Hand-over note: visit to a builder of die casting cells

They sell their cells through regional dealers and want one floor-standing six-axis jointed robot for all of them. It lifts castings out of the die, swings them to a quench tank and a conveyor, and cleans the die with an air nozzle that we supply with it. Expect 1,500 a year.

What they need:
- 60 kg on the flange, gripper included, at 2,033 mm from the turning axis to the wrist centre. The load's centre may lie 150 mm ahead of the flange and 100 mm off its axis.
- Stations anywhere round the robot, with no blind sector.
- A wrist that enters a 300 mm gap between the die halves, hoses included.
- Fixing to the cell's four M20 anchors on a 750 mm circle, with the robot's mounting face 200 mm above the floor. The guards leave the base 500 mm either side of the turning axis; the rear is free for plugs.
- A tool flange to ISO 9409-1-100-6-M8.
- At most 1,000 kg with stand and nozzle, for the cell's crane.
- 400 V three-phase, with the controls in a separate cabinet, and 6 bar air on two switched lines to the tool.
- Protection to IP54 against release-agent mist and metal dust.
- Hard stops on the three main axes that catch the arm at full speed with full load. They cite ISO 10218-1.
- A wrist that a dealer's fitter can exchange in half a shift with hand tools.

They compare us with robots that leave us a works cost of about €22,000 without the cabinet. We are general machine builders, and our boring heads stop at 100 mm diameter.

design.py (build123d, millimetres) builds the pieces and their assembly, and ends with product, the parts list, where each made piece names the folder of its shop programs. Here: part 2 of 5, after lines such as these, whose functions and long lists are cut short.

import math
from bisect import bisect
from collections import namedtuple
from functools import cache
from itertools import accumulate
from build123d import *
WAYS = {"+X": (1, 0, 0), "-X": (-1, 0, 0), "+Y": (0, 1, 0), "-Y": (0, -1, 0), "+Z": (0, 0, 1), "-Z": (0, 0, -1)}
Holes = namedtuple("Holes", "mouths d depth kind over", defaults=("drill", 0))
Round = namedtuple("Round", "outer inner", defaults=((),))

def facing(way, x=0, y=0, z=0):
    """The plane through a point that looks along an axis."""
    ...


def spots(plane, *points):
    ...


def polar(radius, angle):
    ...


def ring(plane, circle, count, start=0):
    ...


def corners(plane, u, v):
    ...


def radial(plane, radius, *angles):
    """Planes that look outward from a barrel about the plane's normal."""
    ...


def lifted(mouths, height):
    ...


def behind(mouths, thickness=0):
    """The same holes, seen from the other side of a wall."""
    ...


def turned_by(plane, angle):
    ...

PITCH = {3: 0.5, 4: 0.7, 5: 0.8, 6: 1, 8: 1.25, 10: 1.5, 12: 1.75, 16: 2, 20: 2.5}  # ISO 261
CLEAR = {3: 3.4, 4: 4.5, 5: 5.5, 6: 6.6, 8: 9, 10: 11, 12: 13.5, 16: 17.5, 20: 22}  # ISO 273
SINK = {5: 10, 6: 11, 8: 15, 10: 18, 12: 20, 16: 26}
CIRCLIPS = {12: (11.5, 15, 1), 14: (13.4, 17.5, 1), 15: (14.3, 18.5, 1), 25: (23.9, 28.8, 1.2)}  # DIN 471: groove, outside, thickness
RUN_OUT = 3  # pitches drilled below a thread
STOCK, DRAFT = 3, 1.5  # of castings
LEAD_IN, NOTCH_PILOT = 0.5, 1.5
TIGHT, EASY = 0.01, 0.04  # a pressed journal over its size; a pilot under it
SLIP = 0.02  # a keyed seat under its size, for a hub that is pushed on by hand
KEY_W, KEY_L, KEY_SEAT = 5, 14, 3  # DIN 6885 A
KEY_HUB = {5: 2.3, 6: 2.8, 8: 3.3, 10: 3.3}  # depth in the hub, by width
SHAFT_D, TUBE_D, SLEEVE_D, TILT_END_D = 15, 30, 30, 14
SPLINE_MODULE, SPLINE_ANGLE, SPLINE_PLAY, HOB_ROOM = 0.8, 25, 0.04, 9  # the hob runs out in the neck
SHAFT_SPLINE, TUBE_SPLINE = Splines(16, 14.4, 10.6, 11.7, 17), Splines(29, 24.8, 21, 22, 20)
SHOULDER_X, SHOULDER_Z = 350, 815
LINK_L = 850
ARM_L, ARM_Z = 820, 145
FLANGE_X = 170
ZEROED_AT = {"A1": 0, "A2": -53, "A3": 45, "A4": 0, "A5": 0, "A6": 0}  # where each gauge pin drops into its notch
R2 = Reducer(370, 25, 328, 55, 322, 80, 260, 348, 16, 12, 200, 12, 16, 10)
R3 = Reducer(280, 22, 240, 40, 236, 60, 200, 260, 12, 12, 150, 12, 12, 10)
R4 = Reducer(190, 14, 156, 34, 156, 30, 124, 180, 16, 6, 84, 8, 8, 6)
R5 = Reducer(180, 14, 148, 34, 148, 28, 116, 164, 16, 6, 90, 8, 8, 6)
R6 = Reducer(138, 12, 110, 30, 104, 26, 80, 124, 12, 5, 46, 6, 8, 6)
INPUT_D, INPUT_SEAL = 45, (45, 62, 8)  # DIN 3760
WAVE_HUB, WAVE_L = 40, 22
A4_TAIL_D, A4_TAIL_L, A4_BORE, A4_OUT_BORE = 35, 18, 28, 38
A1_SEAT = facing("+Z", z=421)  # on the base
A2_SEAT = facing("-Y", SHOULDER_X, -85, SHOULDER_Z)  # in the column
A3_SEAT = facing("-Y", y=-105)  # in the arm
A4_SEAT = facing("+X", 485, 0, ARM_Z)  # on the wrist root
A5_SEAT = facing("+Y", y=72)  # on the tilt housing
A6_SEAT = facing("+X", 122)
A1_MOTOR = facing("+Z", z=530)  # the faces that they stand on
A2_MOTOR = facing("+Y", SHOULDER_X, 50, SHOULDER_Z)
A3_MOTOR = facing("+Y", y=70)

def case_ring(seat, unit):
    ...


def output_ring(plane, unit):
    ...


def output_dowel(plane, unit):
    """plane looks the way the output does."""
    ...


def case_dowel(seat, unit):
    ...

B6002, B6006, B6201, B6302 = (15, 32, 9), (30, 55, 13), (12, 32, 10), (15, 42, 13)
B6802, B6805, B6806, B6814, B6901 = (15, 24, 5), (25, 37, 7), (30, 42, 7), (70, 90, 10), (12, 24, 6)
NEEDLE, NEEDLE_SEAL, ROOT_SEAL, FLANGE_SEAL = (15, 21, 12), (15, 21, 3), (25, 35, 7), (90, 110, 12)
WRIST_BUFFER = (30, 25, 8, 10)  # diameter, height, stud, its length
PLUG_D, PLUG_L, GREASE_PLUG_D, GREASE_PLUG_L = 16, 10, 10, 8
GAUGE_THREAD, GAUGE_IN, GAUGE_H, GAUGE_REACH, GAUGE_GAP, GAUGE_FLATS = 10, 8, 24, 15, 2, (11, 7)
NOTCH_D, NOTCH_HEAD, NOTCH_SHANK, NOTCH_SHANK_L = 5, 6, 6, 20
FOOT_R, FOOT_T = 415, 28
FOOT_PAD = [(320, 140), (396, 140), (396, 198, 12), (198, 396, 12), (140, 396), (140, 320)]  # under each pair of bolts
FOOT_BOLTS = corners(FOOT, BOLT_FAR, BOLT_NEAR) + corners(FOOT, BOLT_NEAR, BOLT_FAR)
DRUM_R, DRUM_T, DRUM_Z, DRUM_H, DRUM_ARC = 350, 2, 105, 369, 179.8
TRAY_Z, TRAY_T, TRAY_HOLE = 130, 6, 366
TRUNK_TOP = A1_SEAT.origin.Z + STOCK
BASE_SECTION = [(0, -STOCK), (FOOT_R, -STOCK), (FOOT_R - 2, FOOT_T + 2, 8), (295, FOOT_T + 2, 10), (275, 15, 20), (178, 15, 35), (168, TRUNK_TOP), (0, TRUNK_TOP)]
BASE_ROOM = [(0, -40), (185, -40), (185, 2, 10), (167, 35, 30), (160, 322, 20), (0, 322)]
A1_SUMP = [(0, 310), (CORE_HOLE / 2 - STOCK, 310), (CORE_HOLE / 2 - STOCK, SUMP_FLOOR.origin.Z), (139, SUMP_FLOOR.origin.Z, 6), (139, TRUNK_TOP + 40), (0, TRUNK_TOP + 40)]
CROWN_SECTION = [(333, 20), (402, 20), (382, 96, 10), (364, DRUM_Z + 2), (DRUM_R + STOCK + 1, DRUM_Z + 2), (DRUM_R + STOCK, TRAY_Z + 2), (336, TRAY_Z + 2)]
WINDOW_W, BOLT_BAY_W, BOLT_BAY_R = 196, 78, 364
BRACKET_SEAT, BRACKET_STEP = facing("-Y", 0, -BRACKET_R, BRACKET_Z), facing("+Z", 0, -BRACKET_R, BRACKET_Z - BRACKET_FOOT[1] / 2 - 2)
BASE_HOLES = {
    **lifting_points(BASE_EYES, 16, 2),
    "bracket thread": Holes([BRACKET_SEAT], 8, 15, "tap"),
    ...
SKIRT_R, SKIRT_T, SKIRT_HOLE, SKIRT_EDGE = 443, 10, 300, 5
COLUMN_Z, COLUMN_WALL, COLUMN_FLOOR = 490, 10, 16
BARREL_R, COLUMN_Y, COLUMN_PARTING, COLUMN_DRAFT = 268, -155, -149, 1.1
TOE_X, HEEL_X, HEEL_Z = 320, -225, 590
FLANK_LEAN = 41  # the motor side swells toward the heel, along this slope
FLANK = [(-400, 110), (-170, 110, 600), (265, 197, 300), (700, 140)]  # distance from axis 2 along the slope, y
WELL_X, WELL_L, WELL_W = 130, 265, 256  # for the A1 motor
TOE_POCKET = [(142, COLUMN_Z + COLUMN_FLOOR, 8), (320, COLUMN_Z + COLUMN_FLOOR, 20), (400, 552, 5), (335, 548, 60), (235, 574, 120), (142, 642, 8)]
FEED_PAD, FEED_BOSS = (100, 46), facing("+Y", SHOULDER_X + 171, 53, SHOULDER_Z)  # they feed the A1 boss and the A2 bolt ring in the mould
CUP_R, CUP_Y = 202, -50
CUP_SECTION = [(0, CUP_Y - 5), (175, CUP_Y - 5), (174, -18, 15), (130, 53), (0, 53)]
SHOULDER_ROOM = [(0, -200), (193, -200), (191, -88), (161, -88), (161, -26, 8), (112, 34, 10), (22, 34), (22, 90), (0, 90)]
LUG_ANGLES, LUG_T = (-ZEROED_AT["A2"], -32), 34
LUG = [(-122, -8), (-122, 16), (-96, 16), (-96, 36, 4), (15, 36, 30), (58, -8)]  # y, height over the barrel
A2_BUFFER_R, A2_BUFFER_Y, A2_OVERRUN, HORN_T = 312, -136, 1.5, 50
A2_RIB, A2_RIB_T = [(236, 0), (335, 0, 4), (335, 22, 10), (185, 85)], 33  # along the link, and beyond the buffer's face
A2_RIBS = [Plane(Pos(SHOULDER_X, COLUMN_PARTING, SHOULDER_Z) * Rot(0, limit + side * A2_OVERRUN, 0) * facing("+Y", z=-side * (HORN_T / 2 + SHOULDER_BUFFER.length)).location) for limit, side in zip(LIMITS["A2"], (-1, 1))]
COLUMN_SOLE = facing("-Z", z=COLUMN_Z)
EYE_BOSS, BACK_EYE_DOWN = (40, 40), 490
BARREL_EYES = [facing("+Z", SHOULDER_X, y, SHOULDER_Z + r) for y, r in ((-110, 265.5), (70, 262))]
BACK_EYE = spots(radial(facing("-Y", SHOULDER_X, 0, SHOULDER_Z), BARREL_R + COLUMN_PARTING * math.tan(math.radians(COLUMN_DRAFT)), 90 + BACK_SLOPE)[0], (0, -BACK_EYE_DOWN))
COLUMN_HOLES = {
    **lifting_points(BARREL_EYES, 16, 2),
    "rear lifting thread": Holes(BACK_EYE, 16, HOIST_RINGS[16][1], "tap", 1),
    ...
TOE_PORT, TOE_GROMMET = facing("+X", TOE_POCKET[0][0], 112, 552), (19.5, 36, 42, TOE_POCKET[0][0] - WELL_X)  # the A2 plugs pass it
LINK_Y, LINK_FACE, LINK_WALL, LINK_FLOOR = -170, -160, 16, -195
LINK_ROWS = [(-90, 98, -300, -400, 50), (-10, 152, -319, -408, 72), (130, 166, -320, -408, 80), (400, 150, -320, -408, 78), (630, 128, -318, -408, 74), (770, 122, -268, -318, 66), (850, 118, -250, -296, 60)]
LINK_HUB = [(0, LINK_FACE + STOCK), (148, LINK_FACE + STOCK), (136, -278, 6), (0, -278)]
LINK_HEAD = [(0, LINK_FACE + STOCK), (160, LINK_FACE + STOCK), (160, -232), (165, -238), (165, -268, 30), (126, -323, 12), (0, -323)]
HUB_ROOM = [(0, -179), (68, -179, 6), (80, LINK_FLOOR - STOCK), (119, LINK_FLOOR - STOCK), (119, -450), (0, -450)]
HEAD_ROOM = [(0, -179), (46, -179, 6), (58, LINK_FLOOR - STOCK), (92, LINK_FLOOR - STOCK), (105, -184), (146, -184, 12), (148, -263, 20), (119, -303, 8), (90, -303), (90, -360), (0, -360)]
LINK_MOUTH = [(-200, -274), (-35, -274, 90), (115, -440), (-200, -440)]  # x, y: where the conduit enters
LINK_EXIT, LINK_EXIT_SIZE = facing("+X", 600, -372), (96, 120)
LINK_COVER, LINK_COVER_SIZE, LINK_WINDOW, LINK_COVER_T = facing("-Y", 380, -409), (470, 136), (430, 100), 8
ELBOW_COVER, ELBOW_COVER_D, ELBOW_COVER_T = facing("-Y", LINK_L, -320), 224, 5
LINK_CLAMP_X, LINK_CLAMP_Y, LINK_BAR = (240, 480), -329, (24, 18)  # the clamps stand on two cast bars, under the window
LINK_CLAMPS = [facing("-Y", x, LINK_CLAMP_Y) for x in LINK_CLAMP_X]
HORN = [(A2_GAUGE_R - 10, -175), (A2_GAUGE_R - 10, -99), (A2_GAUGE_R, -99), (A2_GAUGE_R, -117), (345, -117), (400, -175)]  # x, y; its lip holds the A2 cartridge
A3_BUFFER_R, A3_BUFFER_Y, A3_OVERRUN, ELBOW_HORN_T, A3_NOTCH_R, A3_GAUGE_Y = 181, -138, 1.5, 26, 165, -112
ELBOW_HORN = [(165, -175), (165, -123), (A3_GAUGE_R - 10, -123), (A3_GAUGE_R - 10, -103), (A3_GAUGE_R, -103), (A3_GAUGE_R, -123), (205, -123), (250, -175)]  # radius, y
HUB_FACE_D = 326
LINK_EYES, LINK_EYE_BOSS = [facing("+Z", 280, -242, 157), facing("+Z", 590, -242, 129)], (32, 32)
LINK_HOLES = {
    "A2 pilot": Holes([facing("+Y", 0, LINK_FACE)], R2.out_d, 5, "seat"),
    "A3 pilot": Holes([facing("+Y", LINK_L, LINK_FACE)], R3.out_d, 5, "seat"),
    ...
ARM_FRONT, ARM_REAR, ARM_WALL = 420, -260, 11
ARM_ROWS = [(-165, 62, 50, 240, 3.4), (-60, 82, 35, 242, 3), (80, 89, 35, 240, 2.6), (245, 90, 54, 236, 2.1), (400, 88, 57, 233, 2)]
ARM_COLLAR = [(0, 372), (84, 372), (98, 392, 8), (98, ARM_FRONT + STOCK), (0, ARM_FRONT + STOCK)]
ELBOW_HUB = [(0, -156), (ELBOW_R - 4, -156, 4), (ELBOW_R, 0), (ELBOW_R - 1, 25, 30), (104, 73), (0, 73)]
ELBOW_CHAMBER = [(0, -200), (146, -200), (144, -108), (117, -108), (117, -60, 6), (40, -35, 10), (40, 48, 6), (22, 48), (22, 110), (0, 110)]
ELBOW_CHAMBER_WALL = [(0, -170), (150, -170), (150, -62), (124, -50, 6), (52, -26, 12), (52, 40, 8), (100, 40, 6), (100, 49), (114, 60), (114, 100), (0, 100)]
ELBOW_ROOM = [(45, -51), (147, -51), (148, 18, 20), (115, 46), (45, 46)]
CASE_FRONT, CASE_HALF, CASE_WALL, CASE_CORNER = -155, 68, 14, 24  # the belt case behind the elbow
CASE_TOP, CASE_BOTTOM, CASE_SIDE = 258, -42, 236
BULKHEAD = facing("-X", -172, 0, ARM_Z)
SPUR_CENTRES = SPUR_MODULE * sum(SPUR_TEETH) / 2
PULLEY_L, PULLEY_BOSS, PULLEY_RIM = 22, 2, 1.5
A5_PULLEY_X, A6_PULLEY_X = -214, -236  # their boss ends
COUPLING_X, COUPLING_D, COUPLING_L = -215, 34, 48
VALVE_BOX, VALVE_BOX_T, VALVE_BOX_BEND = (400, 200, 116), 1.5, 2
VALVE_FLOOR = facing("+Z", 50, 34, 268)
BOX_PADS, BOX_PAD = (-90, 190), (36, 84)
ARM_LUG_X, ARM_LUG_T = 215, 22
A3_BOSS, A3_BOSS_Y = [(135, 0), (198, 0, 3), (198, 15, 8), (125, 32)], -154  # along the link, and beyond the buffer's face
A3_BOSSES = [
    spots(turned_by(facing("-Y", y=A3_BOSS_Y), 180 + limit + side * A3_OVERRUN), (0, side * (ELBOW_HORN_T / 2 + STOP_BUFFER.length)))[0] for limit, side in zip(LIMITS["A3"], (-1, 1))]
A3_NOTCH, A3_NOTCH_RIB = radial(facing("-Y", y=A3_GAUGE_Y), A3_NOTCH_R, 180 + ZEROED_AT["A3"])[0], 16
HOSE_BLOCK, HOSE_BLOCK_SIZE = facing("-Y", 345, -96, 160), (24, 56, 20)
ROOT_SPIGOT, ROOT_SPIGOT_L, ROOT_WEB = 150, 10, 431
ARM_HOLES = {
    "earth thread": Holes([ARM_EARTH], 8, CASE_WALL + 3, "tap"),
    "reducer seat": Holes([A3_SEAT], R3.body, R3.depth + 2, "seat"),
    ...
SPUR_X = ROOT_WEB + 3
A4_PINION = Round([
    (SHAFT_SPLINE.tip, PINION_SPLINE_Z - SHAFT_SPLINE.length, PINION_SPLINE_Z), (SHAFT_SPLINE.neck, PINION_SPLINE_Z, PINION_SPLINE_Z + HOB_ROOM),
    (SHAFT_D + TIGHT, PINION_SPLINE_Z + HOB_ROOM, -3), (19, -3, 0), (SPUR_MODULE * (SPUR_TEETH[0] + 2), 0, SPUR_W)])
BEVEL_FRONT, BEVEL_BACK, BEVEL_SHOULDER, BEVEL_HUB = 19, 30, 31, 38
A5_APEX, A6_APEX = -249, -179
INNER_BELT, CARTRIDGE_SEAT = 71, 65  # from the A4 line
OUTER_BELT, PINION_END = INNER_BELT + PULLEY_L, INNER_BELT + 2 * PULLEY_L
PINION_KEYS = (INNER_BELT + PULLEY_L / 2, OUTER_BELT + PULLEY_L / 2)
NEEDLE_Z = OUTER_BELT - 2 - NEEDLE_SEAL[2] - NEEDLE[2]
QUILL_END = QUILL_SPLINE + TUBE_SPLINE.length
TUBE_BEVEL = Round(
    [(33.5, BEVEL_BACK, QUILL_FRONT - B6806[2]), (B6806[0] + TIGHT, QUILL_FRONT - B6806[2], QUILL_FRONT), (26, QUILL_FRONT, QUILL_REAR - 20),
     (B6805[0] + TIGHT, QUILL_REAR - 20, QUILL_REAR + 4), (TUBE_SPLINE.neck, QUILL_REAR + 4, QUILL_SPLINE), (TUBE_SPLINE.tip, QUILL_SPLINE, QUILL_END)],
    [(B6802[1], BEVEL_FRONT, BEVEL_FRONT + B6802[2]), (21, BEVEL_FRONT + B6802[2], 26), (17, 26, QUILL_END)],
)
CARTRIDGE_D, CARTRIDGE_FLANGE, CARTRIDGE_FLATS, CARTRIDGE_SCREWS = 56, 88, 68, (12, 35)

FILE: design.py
CARTRIDGE = Round(
    [(CARTRIDGE_D - EASY, BEVEL_SHOULDER, CARTRIDGE_SEAT), (CARTRIDGE_FLANGE, CARTRIDGE_SEAT, INNER_BELT)],
    [(B6002[1], BEVEL_SHOULDER, BEVEL_SHOULDER + B6002[2]), (27, BEVEL_SHOULDER + B6002[2], INNER_BELT - B6002[2]), (B6002[1], INNER_BELT - B6002[2], INNER_BELT)],
)
# The A5 cartridge's nose carries its outer bearing right under the pulley: 510 N of belt pull put 695 N on it
A5_CARTRIDGE = Round(
    [*CARTRIDGE.outer, (54, INNER_BELT, OUTER_BELT)],
    [CARTRIDGE.inner[0], (27, BEVEL_SHOULDER + B6002[2], OUTER_BELT - B6302[2] - 3), (35, OUTER_BELT - B6302[2] - 3, OUTER_BELT - B6302[2]), (B6302[1], OUTER_BELT - B6302[2], OUTER_BELT)],
)
CARTRIDGE_MOUTHS, CARTRIDGE_SINK = corners(facing("+Z", z=INNER_BELT), *CARTRIDGE_SCREWS), 3  # the sunk heads lie below the A6 belt's edge
CARTRIDGE_HOLES = {
    "screw holes": Holes(CARTRIDGE_MOUTHS, CLEAR[5], INNER_BELT - CARTRIDGE_SEAT),
    "screw seats": Holes(CARTRIDGE_MOUTHS, SINK[5], CARTRIDGE_SINK, "sink"),
}
CROSS_AXES = [facing("-Y", x) for x in (A5_APEX, A6_APEX)]

# Shafts along Z, which is x on the arm or runs along the tilt axis. keys: the diameter and the middle of each
Shaft = namedtuple("Shaft", "outer keys inner", defaults=((),))
NECK_FRONT, BAR_D, END_FLOAT = -138, 18, 0.2
BORE_BEARING_X, A6_BEVEL_X, COVER_BEARING_X = ARM_L + A5_APEX - BEVEL_FRONT - B6802[2], ARM_L + A6_APEX - BEVEL_HUB, ARM_L + NECK_FRONT - 5
A6_SPLINE_X, BEVEL_L = ARM_L + A5_APEX - QUILL_END - 1, BEVEL_HUB - BEVEL_FRONT
WRIST_SHAFT = Shaft(
    [(SHAFT_SPLINE.tip, A6_SPLINE_X - SHAFT_SPLINE.length, A6_SPLINE_X), (SHAFT_SPLINE.neck, A6_SPLINE_X, A6_SPLINE_X + HOB_ROOM),
     (14.5, A6_SPLINE_X + HOB_ROOM, BORE_BEARING_X), (SHAFT_D + TIGHT, BORE_BEARING_X, BORE_BEARING_X + B6802[2]),
     (17, BORE_BEARING_X + B6802[2], A6_BEVEL_X), (SHAFT_D + TIGHT, A6_BEVEL_X, A6_BEVEL_X + BEVEL_L), (14.5, A6_BEVEL_X + BEVEL_L, COVER_BEARING_X),
     (B6901[0] + TIGHT, COVER_BEARING_X, COVER_BEARING_X + B6901[2])],
    [(SHAFT_D, A6_BEVEL_X + BEVEL_L / 2)],
)
# Each drive shaft is located at its rear end; its splined socket floats on the wrist, 1 short of the neck.
A4_SHAFT = Shaft([(SHAFT_D + TIGHT, COUPLING_X + 1, COUPLING_X + COUPLING_L / 2), (BAR_D, COUPLING_X + COUPLING_L / 2, SPUR_X + A4_PINION.outer[0][2] - 1)], [(SHAFT_D, COUPLING_X + 12)])
A5_TUBE_ENDS = A6_PULLEY_X + 1, ARM_L + A5_APEX - TUBE_BEVEL.outer[-1][1] - 1
A5_TUBE = Shaft(
    [(TUBE_D - EASY, A5_TUBE_ENDS[0], BULKHEAD.origin.X), (TUBE_D + TIGHT, BULKHEAD.origin.X, BULKHEAD.origin.X + B6806[2]), (32, BULKHEAD.origin.X + B6806[2], A5_TUBE_ENDS[1])],
    [(TUBE_D, A5_PULLEY_X - PULLEY_L / 2)], [(TUBE_SPLINE.bore, *A5_TUBE_ENDS)],
)
A6_SHAFT = Shaft([(SHAFT_D + TIGHT, ARM_REAR - B6802[2], A6_PULLEY_X), (BAR_D, A6_PULLEY_X, A6_SPLINE_X - 1)], [(SHAFT_D, A6_PULLEY_X - PULLEY_L / 2)])
CHIP_ROOM = 6  # below a socket's splines
A5_WAVE, A5_BEARING_Z = R5.depth - 1 - A5_SEAT.origin.Y, -A5_SEAT.origin.Y - R5.out
TILT_CLIP_Z = A5_BEARING_Z - CIRCLIPS[B6201[0]][2]
TILT_SHAFT = Shaft(
    [(B6201[0] + TIGHT, A5_BEARING_Z - 3, A5_BEARING_Z + B6201[2]), (14.5, A5_BEARING_Z + B6201[2], A5_WAVE - WAVE_L), (SHAFT_D + TIGHT, A5_WAVE - WAVE_L, A5_WAVE),
     (19, A5_WAVE, 15), (16, 15, NEEDLE_Z - 2), (SHAFT_D, NEEDLE_Z - 2, OUTER_BELT), (TILT_END_D - SLIP, OUTER_BELT, PINION_END + 3)],
    [(SHAFT_D, A5_WAVE - WAVE_L / 2), (TILT_END_D, PINION_KEYS[1])],
)

A4_OUT = facing("+X", A4_SEAT.origin.X + R4.out - ARM_L)
NECK_REAR, NECK_FLOOR, NECK_BORE = A4_OUT.origin.X - 4, -292, 100
NECK = [(0, NECK_REAR - STOCK), (83, NECK_REAR - STOCK), (82, -235), (82, NECK_FRONT - 4, 6), (0, NECK_FRONT - 4)]
A4_GAUGE = case_dowel(facing("+X", A4_SEAT.origin.X - ARM_L + R4.thick + NOTCH_HEAD + GAUGE_REACH), R4)[0]
GAUGE_EAR_W, GAUGE_EAR_R = 20, 100  # under the neck
NECK_ROOM = [(0, NECK_FLOOR + STOCK), (70, NECK_FLOOR + STOCK, 10), (70, -162, 10), (47, -162), (47, -100), (0, -100)]
NECK_ROOM_W = 104
NECK_COVER_D, NECK_COVER_W, NECK_COVER_H, NECK_COVER_T = 136, 108, 116, 10
NECK_SPIGOT, WRIST_BUFFER_Z = ARM_L + NECK_FRONT - COVER_BEARING_X, 33
CHEEK_IN, CHEEK_FLOOR, CHEEK_OUT = 57, 69, 106
CHEEK_R, CHEEK_REAR, CHEEK_CORNER, CHEEK_RIM = 68, -306, 40, 18
BELT_COVER_RIM, BELT_COVER_H, BELT_COVER_WALL = 7, 20, 5
CHEEK_SCREWS = [(-297, 0), (59, 0)] + [(x, z) for x in (-262, -175, -88, 0) for z in (-59, 59)]
BELT_COVER_HOLES = {
    "screw holes": Holes(spots(facing("+Z", z=BELT_COVER_RIM), *CHEEK_SCREWS), CLEAR[5], BELT_COVER_RIM),
    "screw seats": Holes(spots(facing("+Z", z=BELT_COVER_RIM), *CHEEK_SCREWS), SINK[5], 1, "sink"),
}
CARTRIDGE_BED, TRUNNION_PASSAGE = (142, 94), 84
TENSIONER_D, TENSIONER_HUB, TENSIONER_THROW, TENSIONER_GRIP, TENSIONER_FOOT = 48, 32, 6, 14, 3
TENSIONER_AT = [(-68, 15.5), (-115, 15.5)]  # the rollers of the A5 and A6 belts; a turn of the eccentric slackens a belt by 1.2 or takes up 2
TENSIONER_SEATS = spots(facing("-Y", TENSIONER_THROW, TENSIONER_FOOT - INNER_BELT), *TENSIONER_AT)
TENSIONER_POST = Round([(20, 0, PULLEY_L)], [(CLEAR[8], 0, PULLEY_L)])
TUBE_RING_L = BULKHEAD.origin.X - A5_PULLEY_X  # between the tube's pulley and its bearing
TUBE_RING = Round([(33.5, 0, TUBE_RING_L)], [(TUBE_D + 0.1, 0, TUBE_RING_L)])
SHAFT_RING = (SHAFT_D + 0.1, 18, A6_PULLEY_X - PULLEY_L - ARM_REAR)
SIDE_PAD, SIDE_PAD_SIZE = facing("+Y", -180, 83), (66, 112)
SIDE_SCREWS = spots(SIDE_PAD, *[(x, z) for x in (-22, 0, 22) for z in (-40, 40)])
SIDE_DOWELS, SIDE_DOWEL = spots(SIDE_PAD, (22, 0), (-22, 0)), (10, 28)
NECK_CLIP = turned_by(facing("-Z", -222, 0, -82), -25)
FORK_HOLES = {
    "A4 pilot": Holes([facing("-X", NECK_REAR)], R4.out_d, 4, "seat"),
    "A4 screw holes": Holes(behind(output_ring(A4_OUT, R4)), CLEAR[8], 17),
    "A4 dowel hole": Holes(behind(output_dowel(A4_OUT, R4)), R4.dowel, 17, "ream"),
    "tube passage": Holes(behind([A4_OUT]), A4_OUT_BORE, 17, "sink"),
    "tube bearing seat": Holes(behind([A4_OUT]), B6806[1], B6806[2], "seat"),
    "cover seat": Holes([facing("+X", NECK_FRONT)], NECK_BORE, 25, "bore"),
    "cover threads": Holes(spots(facing("+X", NECK_FRONT), *[polar(60, a) for a in (45, 135, 225, 315)]), 5, 13, "tap"),
    "cartridge seats": Holes(lifted(CROSS_AXES, CARTRIDGE_SEAT), CARTRIDGE_D, 26, "seat"),
    "cartridge threads": Holes([m for axis in lifted(CROSS_AXES, CARTRIDGE_SEAT) for m in corners(axis, *CARTRIDGE_SCREWS)], 5, 15, "tap"),
    "trunnion passage": Holes([facing("-Y", y=-CHEEK_FLOOR)], TRUNNION_PASSAGE, 13, "sink"),
    "tilt bearing seat": Holes([facing("-Y", y=-CHEEK_FLOOR)], B6814[1] + EASY, CHEEK_FLOOR - INNER_BELT + B6814[2], "seat"),
    "tensioner seats": Holes(lifted(TENSIONER_SEATS, 1), 22, 1, "sink", 1),
    "tensioner threads": Holes(TENSIONER_SEATS, 8, 14, "tap"),
    "belt cover threads": Holes(spots(facing("-Y", y=-CHEEK_OUT), *CHEEK_SCREWS), 5, 14, "tap"),
    "side arm threads": Holes(SIDE_SCREWS, 10, 22, "tap"),
    "side arm dowel holes": Holes(SIDE_DOWELS, SIDE_DOWEL[0], SIDE_DOWEL[1] / 2, "ream"),
    "clip thread": Holes([NECK_CLIP], 6, 16, "tap"),  # its screw is sealed in
    "accessory threads": Holes([facing("+Z", x, y + side, CHEEK_R) for x, y in ((-249, -68), (-205, -58)) for side in (-6.5, 6.5)], 5, 8, "tap"),
    "breather thread": Holes([facing("+Z", -176, 0, 82)], 10, 18, "tap", 1),
    "gauge thread": Holes(behind([A4_GAUGE], A4_GAUGE.origin.X - NECK_REAR), GAUGE_THREAD, 12, "tap"),
}
NECK_COVER_FACE = facing("+Z", z=NECK_COVER_T)
NECK_COVER_SCREWS = spots(NECK_COVER_FACE, *[(m.origin.Y, m.origin.Z) for m in FORK_HOLES["cover threads"].mouths])
NECK_COVER_HOLES = {
    "bearing seat": Holes([facing("-Z", z=-NECK_SPIGOT)], B6901[1] + EASY, B6901[2] + END_FLOAT, "seat"),  # this bearing floats
    "bearing relief": Holes([facing("-Z", z=-NECK_SPIGOT)], 21, B6901[2] + 2, "sink"),
    "screw holes": Holes(NECK_COVER_SCREWS, CLEAR[5], NECK_COVER_T),
    "screw seats": Holes(NECK_COVER_SCREWS, SINK[5], 5, "sink"),
    "buffer threads": Holes(spots(NECK_COVER_FACE, (0, WRIST_BUFFER_Z), (0, -WRIST_BUFFER_Z)), WRIST_BUFFER[2], 18, "tap"),
    "oil port": Holes(spots(NECK_COVER_FACE, (32, -8)), PLUG_D, 19, "tap"),
}

A5_OUT = A5_SEAT.offset(R5.out)
SIDE_ARM_R, SIDE_ARM_FACE, SIDE_ARM_SEATS = 72, 97, 119
# x, inner y, outer y, half height
SIDE_ARM_ROWS = [(-215, 79, 98, 54), (-150, 79, 105, 62), (-115, 88, 114, 68), (-85, 94, 121, 70), (0, 93, 124, SIDE_ARM_R)]
CROWN_CLIP = facing("+Y", y=SIDE_ARM_ROWS[-1][2])
A5_GAUGE = case_dowel(A5_SEAT.offset(R5.thick + NOTCH_HEAD + GAUGE_REACH), R5)[0]
SIDE_ARM_HOLES = {
    "A5 pilot": Holes([facing("-Y", y=SIDE_ARM_FACE)], R5.out_d, 3, "seat"),
    "A5 screw holes": Holes(behind(output_ring(A5_OUT, R5)), CLEAR[8], 25),
    "A5 dowel hole": Holes(behind(output_dowel(A5_OUT, R5)), R5.dowel, 12, "ream"),
    "shaft relief": Holes(behind([A5_OUT]), 26, 4.5, "sink"),
    "foot screw holes": Holes(behind(SIDE_SCREWS), CLEAR[10], 23),
    "foot dowel holes": Holes(behind(SIDE_DOWELS), SIDE_DOWEL[0], 23, "ream"),
    "gauge well": Holes([A5_GAUGE.offset(17)], 20, 17, "sink"),
    "gauge thread": Holes([A5_GAUGE], GAUGE_THREAD, 13, "tap"),
    "A5 screw seats": Holes(output_ring(facing("+Y", y=SIDE_ARM_SEATS + 6), R5), SINK[8], 6, "sink"),
    "clip thread": Holes([CROWN_CLIP], 6, 13, "tap"),
    "foot screw seats": Holes(lifted(SIDE_SCREWS, 23), SINK[10], 12, "sink"),
}

TILT_SIDE, TILT_SIDE_R, TRUNNION_SHOULDER = 54, 77.75, 75
TILT_BARREL = [(0, -INNER_BELT - STOCK), (40, -INNER_BELT - STOCK), (41, -TILT_SIDE - STOCK), (68, -TILT_SIDE - STOCK), (74, 5, 40), (90, 42, 15), (90, A5_SEAT.origin.Y + STOCK), (0, A5_SEAT.origin.Y + STOCK)]
TILT_NOSE = [(0, 20), (50, 20), (53, 70, 10), (69, 101, 12), (69, A6_SEAT.origin.X + STOCK), (0, A6_SEAT.origin.X + STOCK)]
TILT_ROOM = [(0, -110), (16, -110), (16, -28), (32, -28), (40, -42, 5), (57, -42, 8), (61, 8, 20), (71, 34), (71, 110), (0, 110)]
NOSE_ROOM = [(0, 30), (25, 30), (25, CARTRIDGE_SEAT + STOCK), (42, CARTRIDGE_SEAT + STOCK), (42, 93), (52, 93), (52, 160), (0, 160)]
TILT_WALL_X = 48
TILT_HOLES = {
    "A5 seat": Holes([A5_SEAT], R5.body, R5.depth + 1, "seat"),
    "A5 threads": Holes(case_ring(A5_SEAT, R5), R5.screw, 14, "tap"),
    "inner bearing seat": Holes([facing("+Y", y=-BEVEL_SHOULDER)], B6806[1] + EASY, B6806[2], "seat"),
    "gear room": Holes([facing("+Y", y=-27)], 70, BEVEL_SHOULDER - 27, "sink"),
    "sleeve passage": Holes([facing("-Y", y=-INNER_BELT)], 38, INNER_BELT - BEVEL_SHOULDER, "sink"),
    "outer bearing relief": Holes([facing("-Y", y=-INNER_BELT)], 48, B6006[2] + 1, "sink"),
    "outer bearing seat": Holes([facing("-Y", y=-INNER_BELT)], B6006[1] + EASY, B6006[2], "seat"),
    "A6 seat": Holes([A6_SEAT], R6.body, R6.depth + 1, "seat"),
    "A6 threads": Holes(case_ring(A6_SEAT, R6), R6.screw, 13, "tap"),
    "cartridge room": Holes([A6_SEAT], CARTRIDGE_FLANGE + 2, A6_SEAT.origin.X - CARTRIDGE_SEAT, "sink"),
    "cartridge seat": Holes([facing("+X", CARTRIDGE_SEAT)], CARTRIDGE_D, CARTRIDGE_SEAT - BEVEL_BACK, "seat"),
    "cartridge threads": Holes(corners(facing("+X", CARTRIDGE_SEAT), *CARTRIDGE_SCREWS), 5, 12, "tap"),
    "notch pin hole": Holes(case_dowel(A5_SEAT, R5), NOTCH_SHANK, 8, "ream"),
    "grease ports": Holes(radial(facing("-Y", y=-15), 71.5, 150, 270), GREASE_PLUG_D, 16, "tap", 2),
}

SEAL_RING_L = 23
SEAL_RING = Round([(R6.flange, 0, SEAL_RING_L)], [(R6.nose, 0, SEAL_RING_L - FLANGE_SEAL[2]), (FLANGE_SEAL[1], SEAL_RING_L - FLANGE_SEAL[2], SEAL_RING_L)])
A6_GAUGE_ANGLE, A6_GAUGE_X, HOLDER_R, HOLDER = -60, 27.5, 67.5, (35.5, 20, 10)  # x from the ring's back
HOLDER_SEAT, HOLDER_SCREWS = radial(Plane.XY, HOLDER_R, A6_GAUGE_ANGLE)[0], ((5.5, 0), (16, 0))
HOLDER_THREADS = Holes(spots(HOLDER_SEAT, *HOLDER_SCREWS), 5, 7.5, "tap")
HOLDER_HOLES = {
    "screw holes": Holes(spots(facing("+Z", z=HOLDER[2]), *HOLDER_SCREWS), CLEAR[5], HOLDER[2]),
    "gauge thread": Holes([facing("+Z", A6_GAUGE_X, 0, HOLDER[2])], GAUGE_THREAD, HOLDER[2] + 3, "tap"),
}
SEAL_RING_HOLES = {
    "screw holes": Holes(case_ring(facing("+Z", z=SEAL_RING_L), R6), CLEAR[5], SEAL_RING_L),
    "screw seats": Holes(case_ring(facing("+Z", z=SEAL_RING_L), R6), SINK[5], 6, "sink"),
}

# ---------------------------------------------------------------- flange and tool; Z = 0 is the flange's face

FLANGE_D, FLANGE_CIRCLE, FLANGE_RECESS, FLANGE_PIN, FLANGE_T = 125, 100, 63, 8, 12  # ISO 9409-1-100-6-M8
FLANGE_BORE = 22  # capped
FLANGE_BACK = A6_SEAT.origin.X + R6.out - FLANGE_X
TOOL_FLANGE = Round(
    [(FLANGE_SEAL[0], FLANGE_BACK - 3, -FLANGE_T), (FLANGE_D, -FLANGE_T, 0)],
    [(R6.out_d, FLANGE_BACK - 3, FLANGE_BACK), (FLANGE_BORE, FLANGE_BACK, -6), (FLANGE_RECESS, -6, 0)],
)
FLANGE_HOLES = {
    "tool threads": Holes(ring(Plane.XY, FLANGE_CIRCLE, 6), 8, FLANGE_T + 3, "tap"),
    "pin hole": Holes(ring(Plane.XY, FLANGE_CIRCLE, 1, 90), FLANGE_PIN, FLANGE_T, "ream"),
    "screw holes": Holes(output_ring(facing("+Z", z=-6), R6), CLEAR[8], 16),
    "screw seats": Holes(output_ring(facing("+Z", z=-6), R6), SINK[8], 8, "sink"),
    "dowel hole": Holes(output_dowel(facing("+Z", z=-6), R6), R6.dowel, 16, "ream"),
}
FLANGE_NOTCH = Holes(radial(facing("+Z", z=A6_SEAT.origin.X + R6.thick + A6_GAUGE_X - FLANGE_X), FLANGE_D / 2, A6_GAUGE_ANGLE), NOTCH_D, 3, "notch")
ADAPTER_T, ADAPTER_L, ADAPTER_SQUARE, SHANK_D, SHANK_L, TOOL_L = 14, 70, 70, 50, 40, 260
TOOL_ADAPTER = Round([(FLANGE_RECESS - EASY, -5, 0), (FLANGE_D, 0, ADAPTER_T), (88, ADAPTER_T, ADAPTER_L)], [(32, -5, ADAPTER_L - SHANK_L - 1), (SHANK_D, ADAPTER_L - SHANK_L - 1, ADAPTER_L)])
ADAPTER_HOLES = {
    "screw holes": Holes(ring(facing("+Z", z=ADAPTER_T), FLANGE_CIRCLE, 6), CLEAR[8], ADAPTER_T),
    "screw seats": Holes(ring(facing("+Z", z=ADAPTER_T), FLANGE_CIRCLE, 6), SINK[8], 8, "sink"),
    "pin hole": Holes(ring(facing("+Z", z=ADAPTER_T), FLANGE_CIRCLE, 1, 90), FLANGE_PIN, ADAPTER_T, "ream"),
    "set screw threads": Holes([facing("+Y", 0, ADAPTER_SQUARE / 2, z) for z in (40, 58)], 8, 14, "tap"),
}
TOOL_D = 76
TOOL_BARREL = Round([(SHANK_D - EASY, ADAPTER_L - SHANK_L, ADAPTER_L), (TOOL_D, ADAPTER_L, TOOL_L)])
TOOL_PORTS, TOOL_TURN = [facing("+X", TOOL_D / 2 - 1, 0, TOOL_L - z) for z in (25, 50)], -35
BARREL_CLIP = turned_by(facing("+X", TOOL_D / 2, 0, 165), -90)
BARREL_HOLES = {
    "clip thread": Holes([BARREL_CLIP], 6, 13, "tap"),
    "nozzle": Holes([facing("+Z", z=TOOL_L)], 6, 56),
    "sealing faces": Holes(lifted(TOOL_PORTS, 1), 14, 1, "sink"),
    "air ways": Holes(TOOL_PORTS, 4, TOOL_D / 2 - 1),
    "air ports": Holes(TOOL_PORTS, 6, 8, "tap"),
}


# ================================================================ features


def outline(points, plane=Plane.XY):
    """A sketch through corners (u, v) or (u, v, radius)."""
    area = sum(a[0] * b[1] - b[0] * a[1] for a, b in zip(points, points[1:] + points[:1]))
    with BuildSketch(plane) as sketch:
        Polygon(*[p[:2] for p in (points if area > 0 else points[::-1])], align=None)
        for u, v, radius in [p for p in points if len(p) == 3]:
            fillet(sketch.vertices().sort_by_distance((u, v, 0))[0], radius)
    return sketch.sketch


def disc(plane, d, bore=0):
    with BuildSketch(plane) as sketch:
        Circle(d / 2)
        if bore:
            Circle(bore / 2, mode=Mode.SUBTRACT)
    return sketch.sketch


def pad(plane, length, width, corner=0):
    with BuildSketch(plane) as sketch:
        RectangleRounded(length, width, corner) if corner else Rectangle(length, width)
    return sketch.sketch


def slot(plane, length, width):
    with BuildSketch(plane) as sketch:
        SlotOverall(length, width)
    return sketch.sketch


def sector(plane, inner, outer, half_angle):
    """Part of a ring, about the plane's x."""
    with BuildSketch(plane) as sketch:
        with BuildLine():
            arcs = [CenterArc((0, 0), r, -half_angle, 2 * half_angle) for r in (inner, outer)]
            for end in (0, 1):
                Line(arcs[0] @ end, arcs[1] @ end)
        make_face()
    return sketch.sketch


def spin(section, plane=Plane.XY, mode=Mode.ADD):
    """Revolves a half section (radius, height) about the plane's normal."""
    sketch = outline(section, Plane(plane.origin, plane.x_dir, -plane.y_dir))
    return revolve(sketch, Axis(plane.origin, plane.z_dir), mode=mode)


def skim(sketch, height=STOCK + 2):
    """Machines away what stands above a sketch."""
    extrude(sketch, height, mode=Mode.SUBTRACT)


def contour(steps, side=1):
    """The corners (radius, z) of turned steps, each free edge with its lead-in; side -1 for a bore."""
    points = []
    for k, (d, start, end) in enumerate(steps):
        free = [not 0 <= n < len(steps) or side * (d - steps[n][0]) > 4 * LEAD_IN and end - start > 2 * LEAD_IN for n in (k - 1, k + 1)]
        r, broken = d / 2, d / 2 - side * LEAD_IN
        points += [(broken, start), (r, start + LEAD_IN)] if free[0] else [(r, start)]
        points += [(r, end - LEAD_IN), (broken, end)] if free[1] else [(r, end)]
    return points


def half_section(outer, inner):
    """Closes an outer contour over the steps of a bore, or over the axis."""
    return outer + (contour(inner, -1)[::-1] if inner else [(0, outer[-1][1]), (0, outer[0][1])])


def turn(piece):
    spin(half_section(contour(piece.outer), piece.inner))


@cache
def hole_tool(d, depth, kind, over):
    r = d / 2
    wall = [(r, over), (r, -depth)]
    if kind == "seat":
        wall = [(r + LEAD_IN + 0.2, 0.2), (r, -LEAD_IN), (r, -depth)]
    if kind == "tap":
        wall += [(r - PITCH[d] / 2, -depth), (r - PITCH[d] / 2, -depth - RUN_OUT * PITCH[d])]
    if kind == "ream":
        wall += [(r - 0.1, -depth), (r - 0.1, -depth - 1)]
    if kind == "notch":
        wall = [(r + 0.2, 0.2), (NOTCH_PILOT / 2, NOTCH_PILOT / 2 - r), (NOTCH_PILOT / 2, -depth)]
    with BuildPart() as tool:
        spin(half_section(wall, ()))
    return tool.part


def drill(*patterns):
    for holes in patterns:
        tool = hole_tool(*holes[1:])
        add([mouth.location * tool for mouth in holes.mouths], mode=Mode.SUBTRACT)


def keyseats(d, *heights):
    """Seats for parallel keys, on the +X side of a shaft along Z."""
    with BuildSketch(*[facing("+X", d / 2 - KEY_SEAT, 0, z) for z in heights]) as seats:
        SlotOverall(KEY_L, KEY_W, rotation=90)
    skim(seats.sketch)


def circlip_groove(d, start):
    groove, outside, thick = CIRCLIPS[d]
    skim(disc(facing("+Z", z=start - 0.05), outside, groove), thick + 0.1)


def keyway(bore, start, end, width=KEY_W):
    reach = bore / 2 + KEY_HUB[width]
    skim(pad(facing("+Z", reach / 2, 0, start), reach, width), end - start)


def tangent(point, centre, radius, side):
    """Where a line from a point touches a circle."""
    dx, dy = point[0] - centre[0], point[1] - centre[1]
    u, v = polar(radius, math.degrees(math.atan2(dy, dx) + side * math.acos(radius / math.hypot(dx, dy))))
    return centre[0] + u, centre[1] + v


def even(rows, count=20):
    """Rows at even steps, on curves that pass through the given ones and never overshoot them."""
    steps = [math.hypot(b[0] - a[0], max(abs(v - u) for u, v in zip(a[1:], b[1:]))) for a, b in zip(rows, rows[1:])]
    rates = [[(v - u) / h for u, v in zip(a, b)] for a, b, h in zip(rows, rows[1:], steps)]
    slopes = [rates[0], *([2 * p * q / (p + q) if p * q > 0 else 0 for p, q in zip(a, b)] for a, b in zip(rates, rates[1:])), rates[-1]]
    out = []
    for i in range(count):
        s, k = i * sum(steps) / (count - 1), 0
        while k < len(steps) - 1 and s > steps[k]:
            s, k = s - steps[k], k + 1
        t, h = s / steps[k], steps[k]
        weights = ((1 + 2 * t) * (1 - t) ** 2, t * t * (3 - 2 * t), t * (1 - t) ** 2 * h, t * t * (t - 1) * h)
        out.append([sum(w * v for w, v in zip(weights, values)) for values in zip(rows[k], rows[k + 1], slopes[k], slopes[k + 1])])
    return out


def full_oval(plane, half_u, half_v, fullness):
    """A section between an ellipse (2) and a square (6), drafted both ways from its u axis."""
    lean, edges = min(math.tan(math.radians(DRAFT)) * half_v, 0.6 * half_u), []
    turns = [k * math.pi / 400 for k in range(401)]
    rise = [math.sin(t) ** (2 / fullness) if 0 < k < 400 else 0 for k, t in enumerate(turns)]
    for high in (half_v, -half_v):
        fine = [Vector((half_u - lean * r) * math.copysign(abs(math.cos(t)) ** (2 / fullness), math.cos(t)), high * r) for t, r in zip(turns, rise)]
        run = [0, *accumulate((b - a).length for a, b in zip(fine, fine[1:]))]
        marks = [(bisect(run, run[-1] * k / 12) - 1, run[-1] * k / 12) for k in range(1, 12)]
        points = [fine[0], *(fine[i] + (fine[i + 1] - fine[i]) * ((s - run[i]) / (run[i + 1] - run[i])) for i, s in marks), fine[-1]]
        ends = [Vector(-lean, way * high).normalized() * (run[-1] / 12) for way in (1, -1)]
        edges.append(Edge.make_spline(points, ends, parameters=list(range(13)), scale=False))
    return plane * Face(Wire(edges))


# ================================================================ castings: outer body, cored room, machined piece

ALONG_X, ALONG_Y = facing("+X"), facing("+Y")

@cache
def base_body():
    with BuildPart() as crown:  # four buttressed walls that carry the drum
        spin(CROWN_SECTION)
        window = [(-WINDOW_W / 2, 10), (WINDOW_W / 2, 10), (WINDOW_W / 2 + 6, 140), (-WINDOW_W / 2 - 6, 140)]
        for plane in (Plane.XZ, Plane.YZ):
            extrude(outline(window, plane), FOOT_R, both=True, mode=Mode.SUBTRACT)
        for bolt in FOOT_BOLTS:
            angle = math.degrees(math.atan2(bolt.origin.Y, bolt.origin.X))
            bay = turned_by(facing("+Z", *polar(BOLT_BAY_R + 40, angle), 10), angle)
            loft([pad(bay, 80, BOLT_BAY_W, 16), pad(bay.offset(130), 88, BOLT_BAY_W + 12, 20)], mode=Mode.SUBTRACT)
    with BuildPart() as body:
        spin(BASE_SECTION)
        for angle in range(0, 360, 90):
            extrude(outline(FOOT_PAD, turned_by(facing("+Z", z=-STOCK), angle)), STOCK + FOOT_T + 2, taper=2)
        add(crown.part)
    return body.part


@cache
def base_room():
    with BuildPart() as room:
        spin(BASE_ROOM)
        spin(A1_SUMP)
    return room.part


def make_base():
    with BuildPart() as base:
        add(base_body())
        add(base_room(), mode=Mode.SUBTRACT)
        skim(pad(facing("-Z"), 2 * FOOT_R + 10, 2 * FOOT_R + 10))
        skim(disc(A1_SEAT, 2 * FOOT_R))
        skim(disc(facing("+Z", z=TRAY_Z), 2 * FOOT_R, 600))
        skim(disc(facing("+Z", z=DRUM_Z), 2 * FOOT_R, 2 * DRUM_R - 0.2), 30)  # the drum's register
        skim(pad(spots(BRACKET_STEP, (0, -10))[0], 100, 20), TRUNK_TOP - BRACKET_STEP.origin.Z)
        drill(*BASE_HOLES.values())
    return base.part


def column_side(y, inset=0, sole=COLUMN_Z - 10):
    """The column's side view: toe, shoulder barrel, and the back that slopes to the heel."""
    centre, radius = (SHOULDER_X, SHOULDER_Z), BARREL_R - inset
    toe, heel, knee = (TOE_X, sole), (HEEL_X + inset, sole), (HEEL_X + inset, HEEL_Z - inset / 2)
    front, back = tangent(toe, centre, radius, 1), tangent(knee, centre, radius, -1)
    with BuildSketch(facing("-Y", y=y)) as side:
        with BuildLine():
            Polyline(back, knee, heel, toe, front)
            ThreePointArc(front, (SHOULDER_X + radius, SHOULDER_Z), back)
        make_face()
        fillet(side.vertices().sort_by_distance((*knee, 0))[0], 80 - inset)
    return side.sketch


def column_flank(inset=0):
    """Cuts the swelling motor side."""
    u, v = polar(-1, FLANK_LEAN)
    plane = Plane((SHOULDER_X, -inset, SHOULDER_Z), (u, 0, v), (-v, 0, u))
    extrude(outline(FLANK + [(FLANK[-1][0], 300), (FLANK[0][0], 300)], plane), 600, both=True, mode=Mode.SUBTRACT)


@cache
def column_body():
    shoulder = facing("+Y", SHOULDER_X, 0, SHOULDER_Z)
    with BuildPart() as body:
        extrude(-column_side(COLUMN_PARTING).face(), 360, taper=COLUMN_DRAFT)
        column_flank()
        fillet([e for e in body.edges() if e.bounding_box().min.Y > 100 and e.bounding_box().max.Z > COLUMN_Z + 10], 4)
        extrude(column_side(COLUMN_PARTING), COLUMN_PARTING - COLUMN_Y, taper=30)
        split(bisect_by=facing("+Z", z=COLUMN_Z - STOCK))
        for angle in LUG_ANGLES:
            x, z = polar(1, angle)
            lug = Plane(shoulder.origin + Vector(x, 0, z) * (BARREL_R - 3), (0, 1, 0), (z, 0, -x))
            with BuildPart(mode=Mode.ADD):
                extrude(outline(LUG, lug), LUG_T, both=True)
                wedge = [(-130, -LUG_T / 2), (70, -LUG_T / 2 + 6), (70, LUG_T / 2 - 6), (-130, LUG_T / 2)]
                extrude(outline(wedge, Plane(lug.origin, lug.x_dir, lug.y_dir)), 50, both=True, mode=Mode.INTERSECT)
        for rib, side in zip(A2_RIBS, (-1, 1)):
            face = outline([(x, side * z, *radius) for x, z, *radius in A2_RIB], rib).face()
            extrude(face, A2_RIB_T, taper=COLUMN_DRAFT)
            extrude(-face, COLUMN_PARTING - COLUMN_Y, taper=DRAFT)
    return body.part


@cache
def column_room():
    shoulder, inner_y = facing("+Y", SHOULDER_X, 0, SHOULDER_Z), COLUMN_Y + COLUMN_WALL + 2
    inset, floor = COLUMN_WALL + 3, COLUMN_Z + COLUMN_FLOOR
    wall_x = WELL_X + 2 * COLUMN_WALL
    with BuildPart() as well:  # round the A1 motor
        extrude(column_side(inner_y, inset, floor), -360)
        column_flank(COLUMN_WALL)
        split(bisect_by=facing("-X", WELL_X))
        back, half = WELL_X - WELL_L, WELL_W / 2
        extrude(outline([(back, -half, 30), (WELL_X, -half, half), (WELL_X, half, 30), (back, half, 30)], facing("+Z", z=floor + 40)), 560)  # its round corner spares the rear rib
        spin([(0, floor - 1), (134, floor - 1), (124, A1_MOTOR.origin.Z + STOCK), (0, A1_MOTOR.origin.Z + STOCK)], mode=Mode.SUBTRACT)
        extrude(pad(facing("+Y", 0, 100, floor), *FEED_PAD, 10), 120, mode=Mode.SUBTRACT)
        extrude(disc(A1_MOTOR.offset(10), INPUT_D - 1), -80)
    with BuildPart() as bay:  # round the A2 motor and the reducer's cup
        with BuildSketch(shoulder.offset(inner_y)) as moat:
            Circle(BARREL_R - inset - 2)
            Circle(CUP_R, mode=Mode.SUBTRACT)
            split(bisect_by=facing("+X", wall_x - SHOULDER_X + 12))
            fillet([v for v in moat.vertices() if v.X < 0], 10)
        extrude(amount=CUP_Y - inner_y)
        with BuildSketch(shoulder.offset(CUP_Y)):
            Circle(BARREL_R - inset - 2)
            split(bisect_by=facing("+X", wall_x - SHOULDER_X - 8))
        extrude(amount=290)
        spin(CUP_SECTION, shoulder, Mode.SUBTRACT)
        skim(disc(FEED_BOSS, 58), CUP_Y - FEED_BOSS.origin.Y)
    with BuildPart() as room:
        add([well.part, bay.part])
        spin(SHOULDER_ROOM, shoulder)
        extrude(outline(TOE_POCKET, facing("-Y", y=inner_y)), -383)
        extrude(disc(TOE_PORT.offset(2), TOE_GROMMET[1]), -TOE_GROMMET[3] - 4)
        for eye in BARREL_EYES + BACK_EYE:
            skim(disc(eye, EYE_BOSS[0]), -EYE_BOSS[1])
    return room.part


def make_column():
    with BuildPart() as column:
        add(column_body())
        add(column_room(), mode=Mode.SUBTRACT)
        skim(disc(COLUMN_SOLE, 2 * SKIRT_R), 15)
        skim(disc(A1_MOTOR, WELL_W - 2))
        skim(disc(A2_SEAT, R2.flange + 8))
        skim(disc(A2_MOTOR, 280))
        drill(*COLUMN_HOLES.values())
    return column.part


def link_section(x, half, facet, back, back_half, wall=0):
    """Flat toward the column, faceted toward the back, drafted from the middle."""
    lean = math.tan(math.radians(DRAFT))
    side = [(LINK_Y - wall - lean * half, half - wall, 22 - wall / 2), (facet + wall / 2, half - wall, 24), (back + wall + lean * back_half, back_half - wall / 2, 24)]
    return outline([(LINK_Y - wall, 0), *side, (back + wall, 0), *[(y, -z, r) for y, z, r in side[::-1]]], facing("+X", x))


@cache
def link_body():
    with BuildPart() as body:
        loft([link_section(*row) for row in even(LINK_ROWS)])
        extrude(outline(LINK_MOUTH), 200, both=True, mode=Mode.SUBTRACT)
        spin(LINK_HUB, turned_by(ALONG_Y, 20))
        spin(LINK_HEAD, turned_by(facing("+Y", LINK_L), 160))
        extrude(pad(LINK_COVER.offset(STOCK), *LINK_COVER_SIZE, 30), -16)
        for horn, thick in ((outline(HORN), HORN_T), (outline([(LINK_L - r, y) for r, y in ELBOW_HORN]), ELBOW_HORN_T)):
            for face in (horn.face(), -horn.face()):
                extrude(face, thick / 2, taper=DRAFT)
    return body.part


@cache
def link_room():
    with BuildPart() as room:
        loft([link_section(*row, LINK_WALL) for row in even(LINK_ROWS)[1:-1]])
        spin([(0, LINK_FACE), (150, LINK_FACE), (150, -184), (128, LINK_FLOOR - STOCK - 1), (0, LINK_FLOOR - STOCK - 1)], turned_by(ALONG_Y, 180), Mode.SUBTRACT)
        spin([(0, LINK_FACE), (120, LINK_FACE), (120, -330), (0, -330)], facing("+Y", LINK_L), Mode.SUBTRACT)
        for clamp in LINK_CLAMPS:
            extrude(pad(facing("+Z", *clamp.offset(-LINK_BAR[1] / 2).origin), *LINK_BAR, 3), 200, both=True, mode=Mode.SUBTRACT)
        for eye in LINK_EYES:
            skim(disc(eye, LINK_EYE_BOSS[0]), -LINK_EYE_BOSS[1])
        spin(HUB_ROOM, turned_by(ALONG_Y, 180))
        spin(HEAD_ROOM, facing("+Y", LINK_L))
        extrude(pad(LINK_COVER, *LINK_WINDOW, 20), 40, both=True)
        extrude(pad(LINK_EXIT.offset(20), *LINK_EXIT_SIZE, 28), 160)
    return room.part


def make_link_arm():
    with BuildPart() as link:
        add(link_body())
        add(link_room(), mode=Mode.SUBTRACT)
        for x in (0, LINK_L):
            skim(disc(facing("+Y", x, LINK_FACE), HUB_FACE_D))
        skim(pad(LINK_COVER, LINK_COVER_SIZE[0] + 10, LINK_COVER_SIZE[1] + 10))
        skim(disc(ELBOW_COVER, ELBOW_COVER_D + 4), 30)
        drill(*LINK_HOLES.values())
    return link.part


def arm_section(x, half, bottom, top, fullness, wall=0):
    return full_oval(Plane((x, 0, (bottom + top) / 2), WAYS["+Z"], WAYS["+X"]), (top - bottom) / 2 - wall, half - wall, fullness)


def case_outline(x, inset=0):
    """The belt case seen along the arm: upright for the A4 and A6 motors, with a wing for A5."""
    lean, r = math.tan(math.radians(DRAFT)), CASE_CORNER - inset
    half, side, top, bottom = CASE_HALF - inset, CASE_SIDE - inset, CASE_TOP - inset, CASE_BOTTOM + inset
    points = [(0, top), (-half, top - lean * half, r), (-half, bottom + lean * half, r), (0, bottom), (half, bottom + lean * half, r)]
    points += [(half, ARM_Z - half + lean * half, 12 + inset), (side, ARM_Z - half + lean * side, r)]
    points += [(side, ARM_Z + half - lean * side, r), (half, ARM_Z + half - lean * half, 12 + inset), (half, top - lean * half, r)]
    return outline(points, facing("+X", x))


def belt_case(rear, inset=0):
    front = CASE_FRONT - inset
    plan = [(rear, -100), (front - 3, -100), (front, 0), (front - 5, 195, 40), (front - 45, 250), (rear, 250)]
    with BuildPart() as case:
        extrude(case_outline(rear, inset), 200)
        extrude(outline(plan), 300, both=True, mode=Mode.INTERSECT)
    return case.part


@cache
def arm_body():
    with BuildPart() as body:
        loft([arm_section(*row) for row in even(ARM_ROWS, 12)])
        spin(ARM_COLLAR, facing("+X", z=ARM_Z))
        spin(ELBOW_HUB, turned_by(ALONG_Y, 135))
        add(belt_case(ARM_REAR - STOCK))
        for way in ("+Y", "-Y"):  # fills the cleft between case and hub
            extrude(pad(facing(way, CASE_FRONT + 8, 0, 55), 36, 70, 4), CASE_HALF - 6, taper=DRAFT)
        for x in BOX_PADS:
            for way in ("+Y", "-Y"):
                extrude(pad(facing(way, x, 0, VALVE_FLOOR.origin.Z + STOCK - 32), BOX_PAD[0], 64, 2), BOX_PAD[1] / 2, taper=DRAFT)
        extrude(pad(facing("-Y", ARM_LUG_X - ARM_LUG_T / 2, 0, 72), ARM_LUG_T, 112, 6), 152, taper=DRAFT)
        extrude(pad(HOSE_BLOCK.offset(-30), HOSE_BLOCK_SIZE[0] + 8, HOSE_BLOCK_SIZE[1] + 8, 6), 30 + STOCK, taper=DRAFT)
        for boss, side in zip(A3_BOSSES, (-1, 1)):
            extrude(-outline([(x, side * z, *radius) for x, z, *radius in A3_BOSS], boss).face(), -A3_BOSS_Y, taper=-DRAFT)
        rib = turned_by(facing("-Y", *A3_NOTCH.offset(-A3_NOTCH_RIB / 2 - 0.3).origin), 180 + ZEROED_AT["A3"]).offset(A3_NOTCH_RIB / 2)
        extrude(-pad(rib, A3_NOTCH_RIB, A3_NOTCH_RIB, 2).face(), -rib.origin.Y, taper=-DRAFT)
    return body.part


@cache
def arm_room():
    with BuildPart() as room:
        loft([arm_section(*row, ARM_WALL) for row in even(ARM_ROWS, 12)])
        extrude(pad(facing("+X", CASE_FRONT + 4, 0, ARM_Z), 400, 400), 535, mode=Mode.INTERSECT)
        spin(ELBOW_ROOM, turned_by(ALONG_Y, 135))
        spin(ELBOW_CHAMBER_WALL, turned_by(ALONG_Y, 135), Mode.SUBTRACT)
        extrude(disc(facing("+X", 370, 0, ARM_Z), ROOT_SPIGOT - 2 * STOCK), 90)
        with BuildPart():
            add(belt_case(ARM_REAR - 40, CASE_WALL))
            extrude(disc(BULKHEAD.offset(STOCK), 56), -20, mode=Mode.SUBTRACT)
        extrude(disc(facing("-X", CASE_FRONT + 20, 0, ARM_Z + SPUR_CENTRES + 1), 42), 50)  # the A4 shaft passes here
        extrude(disc(facing("-X", CASE_FRONT + 20, 0, ARM_Z - 54), 42), 50)
        spin(ELBOW_CHAMBER, ALONG_Y)
    return room.part


def make_arm():
    with BuildPart() as arm:
        add(arm_body())
        add(arm_room(), mode=Mode.SUBTRACT)
        skim(disc(facing("+X", ARM_FRONT, 0, ARM_Z), 220))
        skim(disc(facing("-X", ARM_REAR, 0, ARM_Z), 600))
        skim(disc(BULKHEAD, 60))
        skim(disc(A3_SEAT, R3.flange + 4))
        skim(disc(A3_MOTOR, 204), 30)
        skim(pad(HOSE_BLOCK, 36, 70))
        skim(pad(VALVE_FLOOR, *VALVE_BOX[:2]))
        drill(*ARM_HOLES.values())
    return arm.part


def cheek_outline(plane, inset=0):
    r, rear = CHEEK_R - inset, CHEEK_REAR + inset
    with BuildSketch(plane) as cheek:
        with BuildLine():
            Polyline((0, r), (rear, r), (rear, -r), (0, -r))
            ThreePointArc((0, -r), (r, 0), (0, r))
        make_face()
        fillet(cheek.vertices().group_by(Axis.X)[0], CHEEK_CORNER - inset)
    return cheek.sketch


def neck_cover_outline(plane):
    with BuildSketch(plane) as sketch:
        Circle(NECK_COVER_D / 2)
        Rectangle(NECK_COVER_W, NECK_COVER_H, mode=Mode.INTERSECT)
    return sketch.sketch


@cache
def fork_body():
    with BuildPart() as body:
        extrude(cheek_outline(facing("-Y", y=-CHEEK_IN)), CHEEK_OUT + STOCK - CHEEK_IN)
        fillet(body.faces().sort_by(Axis.Y)[-1].edges(), 8)
        extrude(pad(facing("-Y", -224, -20), 152, 2 * CHEEK_R - 2, 30), 50)  # web between cheek and neck
        spin(NECK, ALONG_X)
        loft([pad(SIDE_PAD.offset(STOCK), *SIDE_PAD_SIZE, 10), pad(facing("+Y", -212, 34), 130, 144, 16)])
        extrude(neck_cover_outline(facing("+X", NECK_FRONT + STOCK)), -10)
        back, front = NECK_REAR - STOCK, A4_GAUGE.origin.X
        extrude(pad(facing("-Z", (back + front) / 2, 0, -76), front - back, GAUGE_EAR_W), GAUGE_EAR_R - 76, taper=DRAFT)
    return body.part


@cache
def fork_room():
    with BuildPart() as room:
        spin(NECK_ROOM, ALONG_X)
        Box(800, NECK_ROOM_W, 200, mode=Mode.INTERSECT)
        extrude(disc(facing("-X", NECK_FLOOR + 10), 27), 60)
        extrude(cheek_outline(facing("-Y", y=-CHEEK_FLOOR), CHEEK_RIM), 70)
        for axis in CROSS_AXES:
            extrude(disc(axis.offset(40), CARTRIDGE_D - 2 * STOCK), 40)
        extrude(disc(facing("-Y", y=-40), TRUNNION_PASSAGE - 2 * STOCK), 40)
    return room.part


def make_fork():
    with BuildPart() as fork:
        add(fork_body())
        add(fork_room(), mode=Mode.SUBTRACT)
        skim(disc(facing("-X", NECK_REAR), 220))
        skim(pad(facing("+X", NECK_FRONT), NECK_COVER_W + 2, NECK_COVER_D + 2))
        skim(disc(facing("+X", NECK_FLOOR), NECK_BORE - 1))
        skim(disc(facing("-Y", y=-CHEEK_OUT), 700))
        skim(pad(SIDE_PAD, SIDE_PAD_SIZE[0] + 10, SIDE_PAD_SIZE[1] + 10))
        skim(pad(facing("-Y", (A5_APEX + A6_APEX) / 2, -CARTRIDGE_SEAT), *CARTRIDGE_BED, 24))
        drill(*FORK_HOLES.values())
    return fork.part


@cache
def side_arm_body():
    x, inner, outer, half = SIDE_ARM_ROWS[-1]
    tip = [(x + polar(half, angle)[0], inner, outer, polar(half, angle)[1]) for angle in range(80, 0, -10)]
    with BuildPart() as body:
        loft([full_oval(facing("+X", x, (a + b) / 2), (b - a) / 2, h, 6) for x, a, b, h in even(SIDE_ARM_ROWS + tip, 26)])
        rear, front = SIDE_ARM_ROWS[0][0] + 0.1, tip[-1][0] - 0.1
        extrude(outline([(rear, 0), (rear + 2, 80), (front - 2, 80), (front, 0), (front - 2, -80), (rear + 2, -80)], facing("-Y")), -150, mode=Mode.INTERSECT)
    return body.part


def make_side_arm():
    with BuildPart() as arm:
        add(side_arm_body())
        skim(pad(behind([SIDE_PAD])[0], 140, 140), 10)
        skim(disc(facing("-Y", y=SIDE_ARM_FACE), R5.flange + 6), 10)
        drill(*SIDE_ARM_HOLES.values())
    return arm.part


@cache
def belt_cover_body():
    with BuildPart() as body:
        extrude(cheek_outline(Plane.XY, CHEEK_RIM - 3), BELT_COVER_H, taper=8)
        fillet(body.faces().sort_by(Axis.Z)[-1].edges(), 8)
        extrude(cheek_outline(facing("+Z", z=-STOCK)), BELT_COVER_RIM + STOCK, taper=2)
    return body.part


@cache
def belt_cover_room():
    with BuildPart() as room:
        extrude(cheek_outline(facing("+Z", z=-STOCK - 1), CHEEK_RIM + 2), BELT_COVER_H - BELT_COVER_WALL + STOCK + 1, taper=8)
        fillet(room.faces().sort_by(Axis.Z)[-1].edges(), 4)
    return room.part


def make_belt_cover():
    with BuildPart() as cover:
        add(belt_cover_body())
        add(belt_cover_room(), mode=Mode.SUBTRACT)
        skim(disc(facing("-Z"), 700))
        drill(*BELT_COVER_HOLES.values())
    return cover.part


@cache
def tilt_body():
    with BuildPart() as body:
        spin(TILT_BARREL, turned_by(ALONG_Y, 180))
        spin(TILT_NOSE, turned_by(ALONG_X, 180))
    return body.part


@cache
def tilt_room():
    with BuildPart() as room:
        spin(TILT_ROOM, turned_by(ALONG_Y, 180))
        skim(pad(facing("+X", TILT_WALL_X, -12), 96, 200), 40)  # wall for the cartridge
        spin(NOSE_ROOM, ALONG_X)
    return room.part


def make_tilt_housing():
    with BuildPart() as housing:
        add(tilt_body())
        add(tilt_room(), mode=Mode.SUBTRACT)
        skim(disc(A5_SEAT, 200))
        skim(disc(A6_SEAT, 200))
        shoulder = INNER_BELT - B6814[2]
        trunnion = contour([(TRUNNION_SHOULDER, TILT_SIDE, shoulder), (B6814[0] - EASY, shoulder, INNER_BELT)])
        spin([(TILT_SIDE_R, TILT_SIDE), (TRUNNION_SHOULDER / 2, TILT_SIDE), (TRUNNION_SHOULDER / 2, shoulder), *trunnion[-3:], (0, INNER_BELT), (0, 80), (TILT_SIDE_R, 80)], facing("-Y"), Mode.SUBTRACT)
        drill(*TILT_HOLES.values())
    return housing.part


# ================================================================ sheet and plate


def octagon(half, flat):
    return [(half, -flat), (half, flat), (flat, half), (-flat, half), (-half, flat), (-half, -flat), (-flat, -half), (flat, -half)]


def plan(mouths, plane=Plane.XY):
    """Where holes lie in a sketch on that plane."""
    return [tuple(plane.to_local_coords(mouth.origin))[:2] for mouth in mouths]
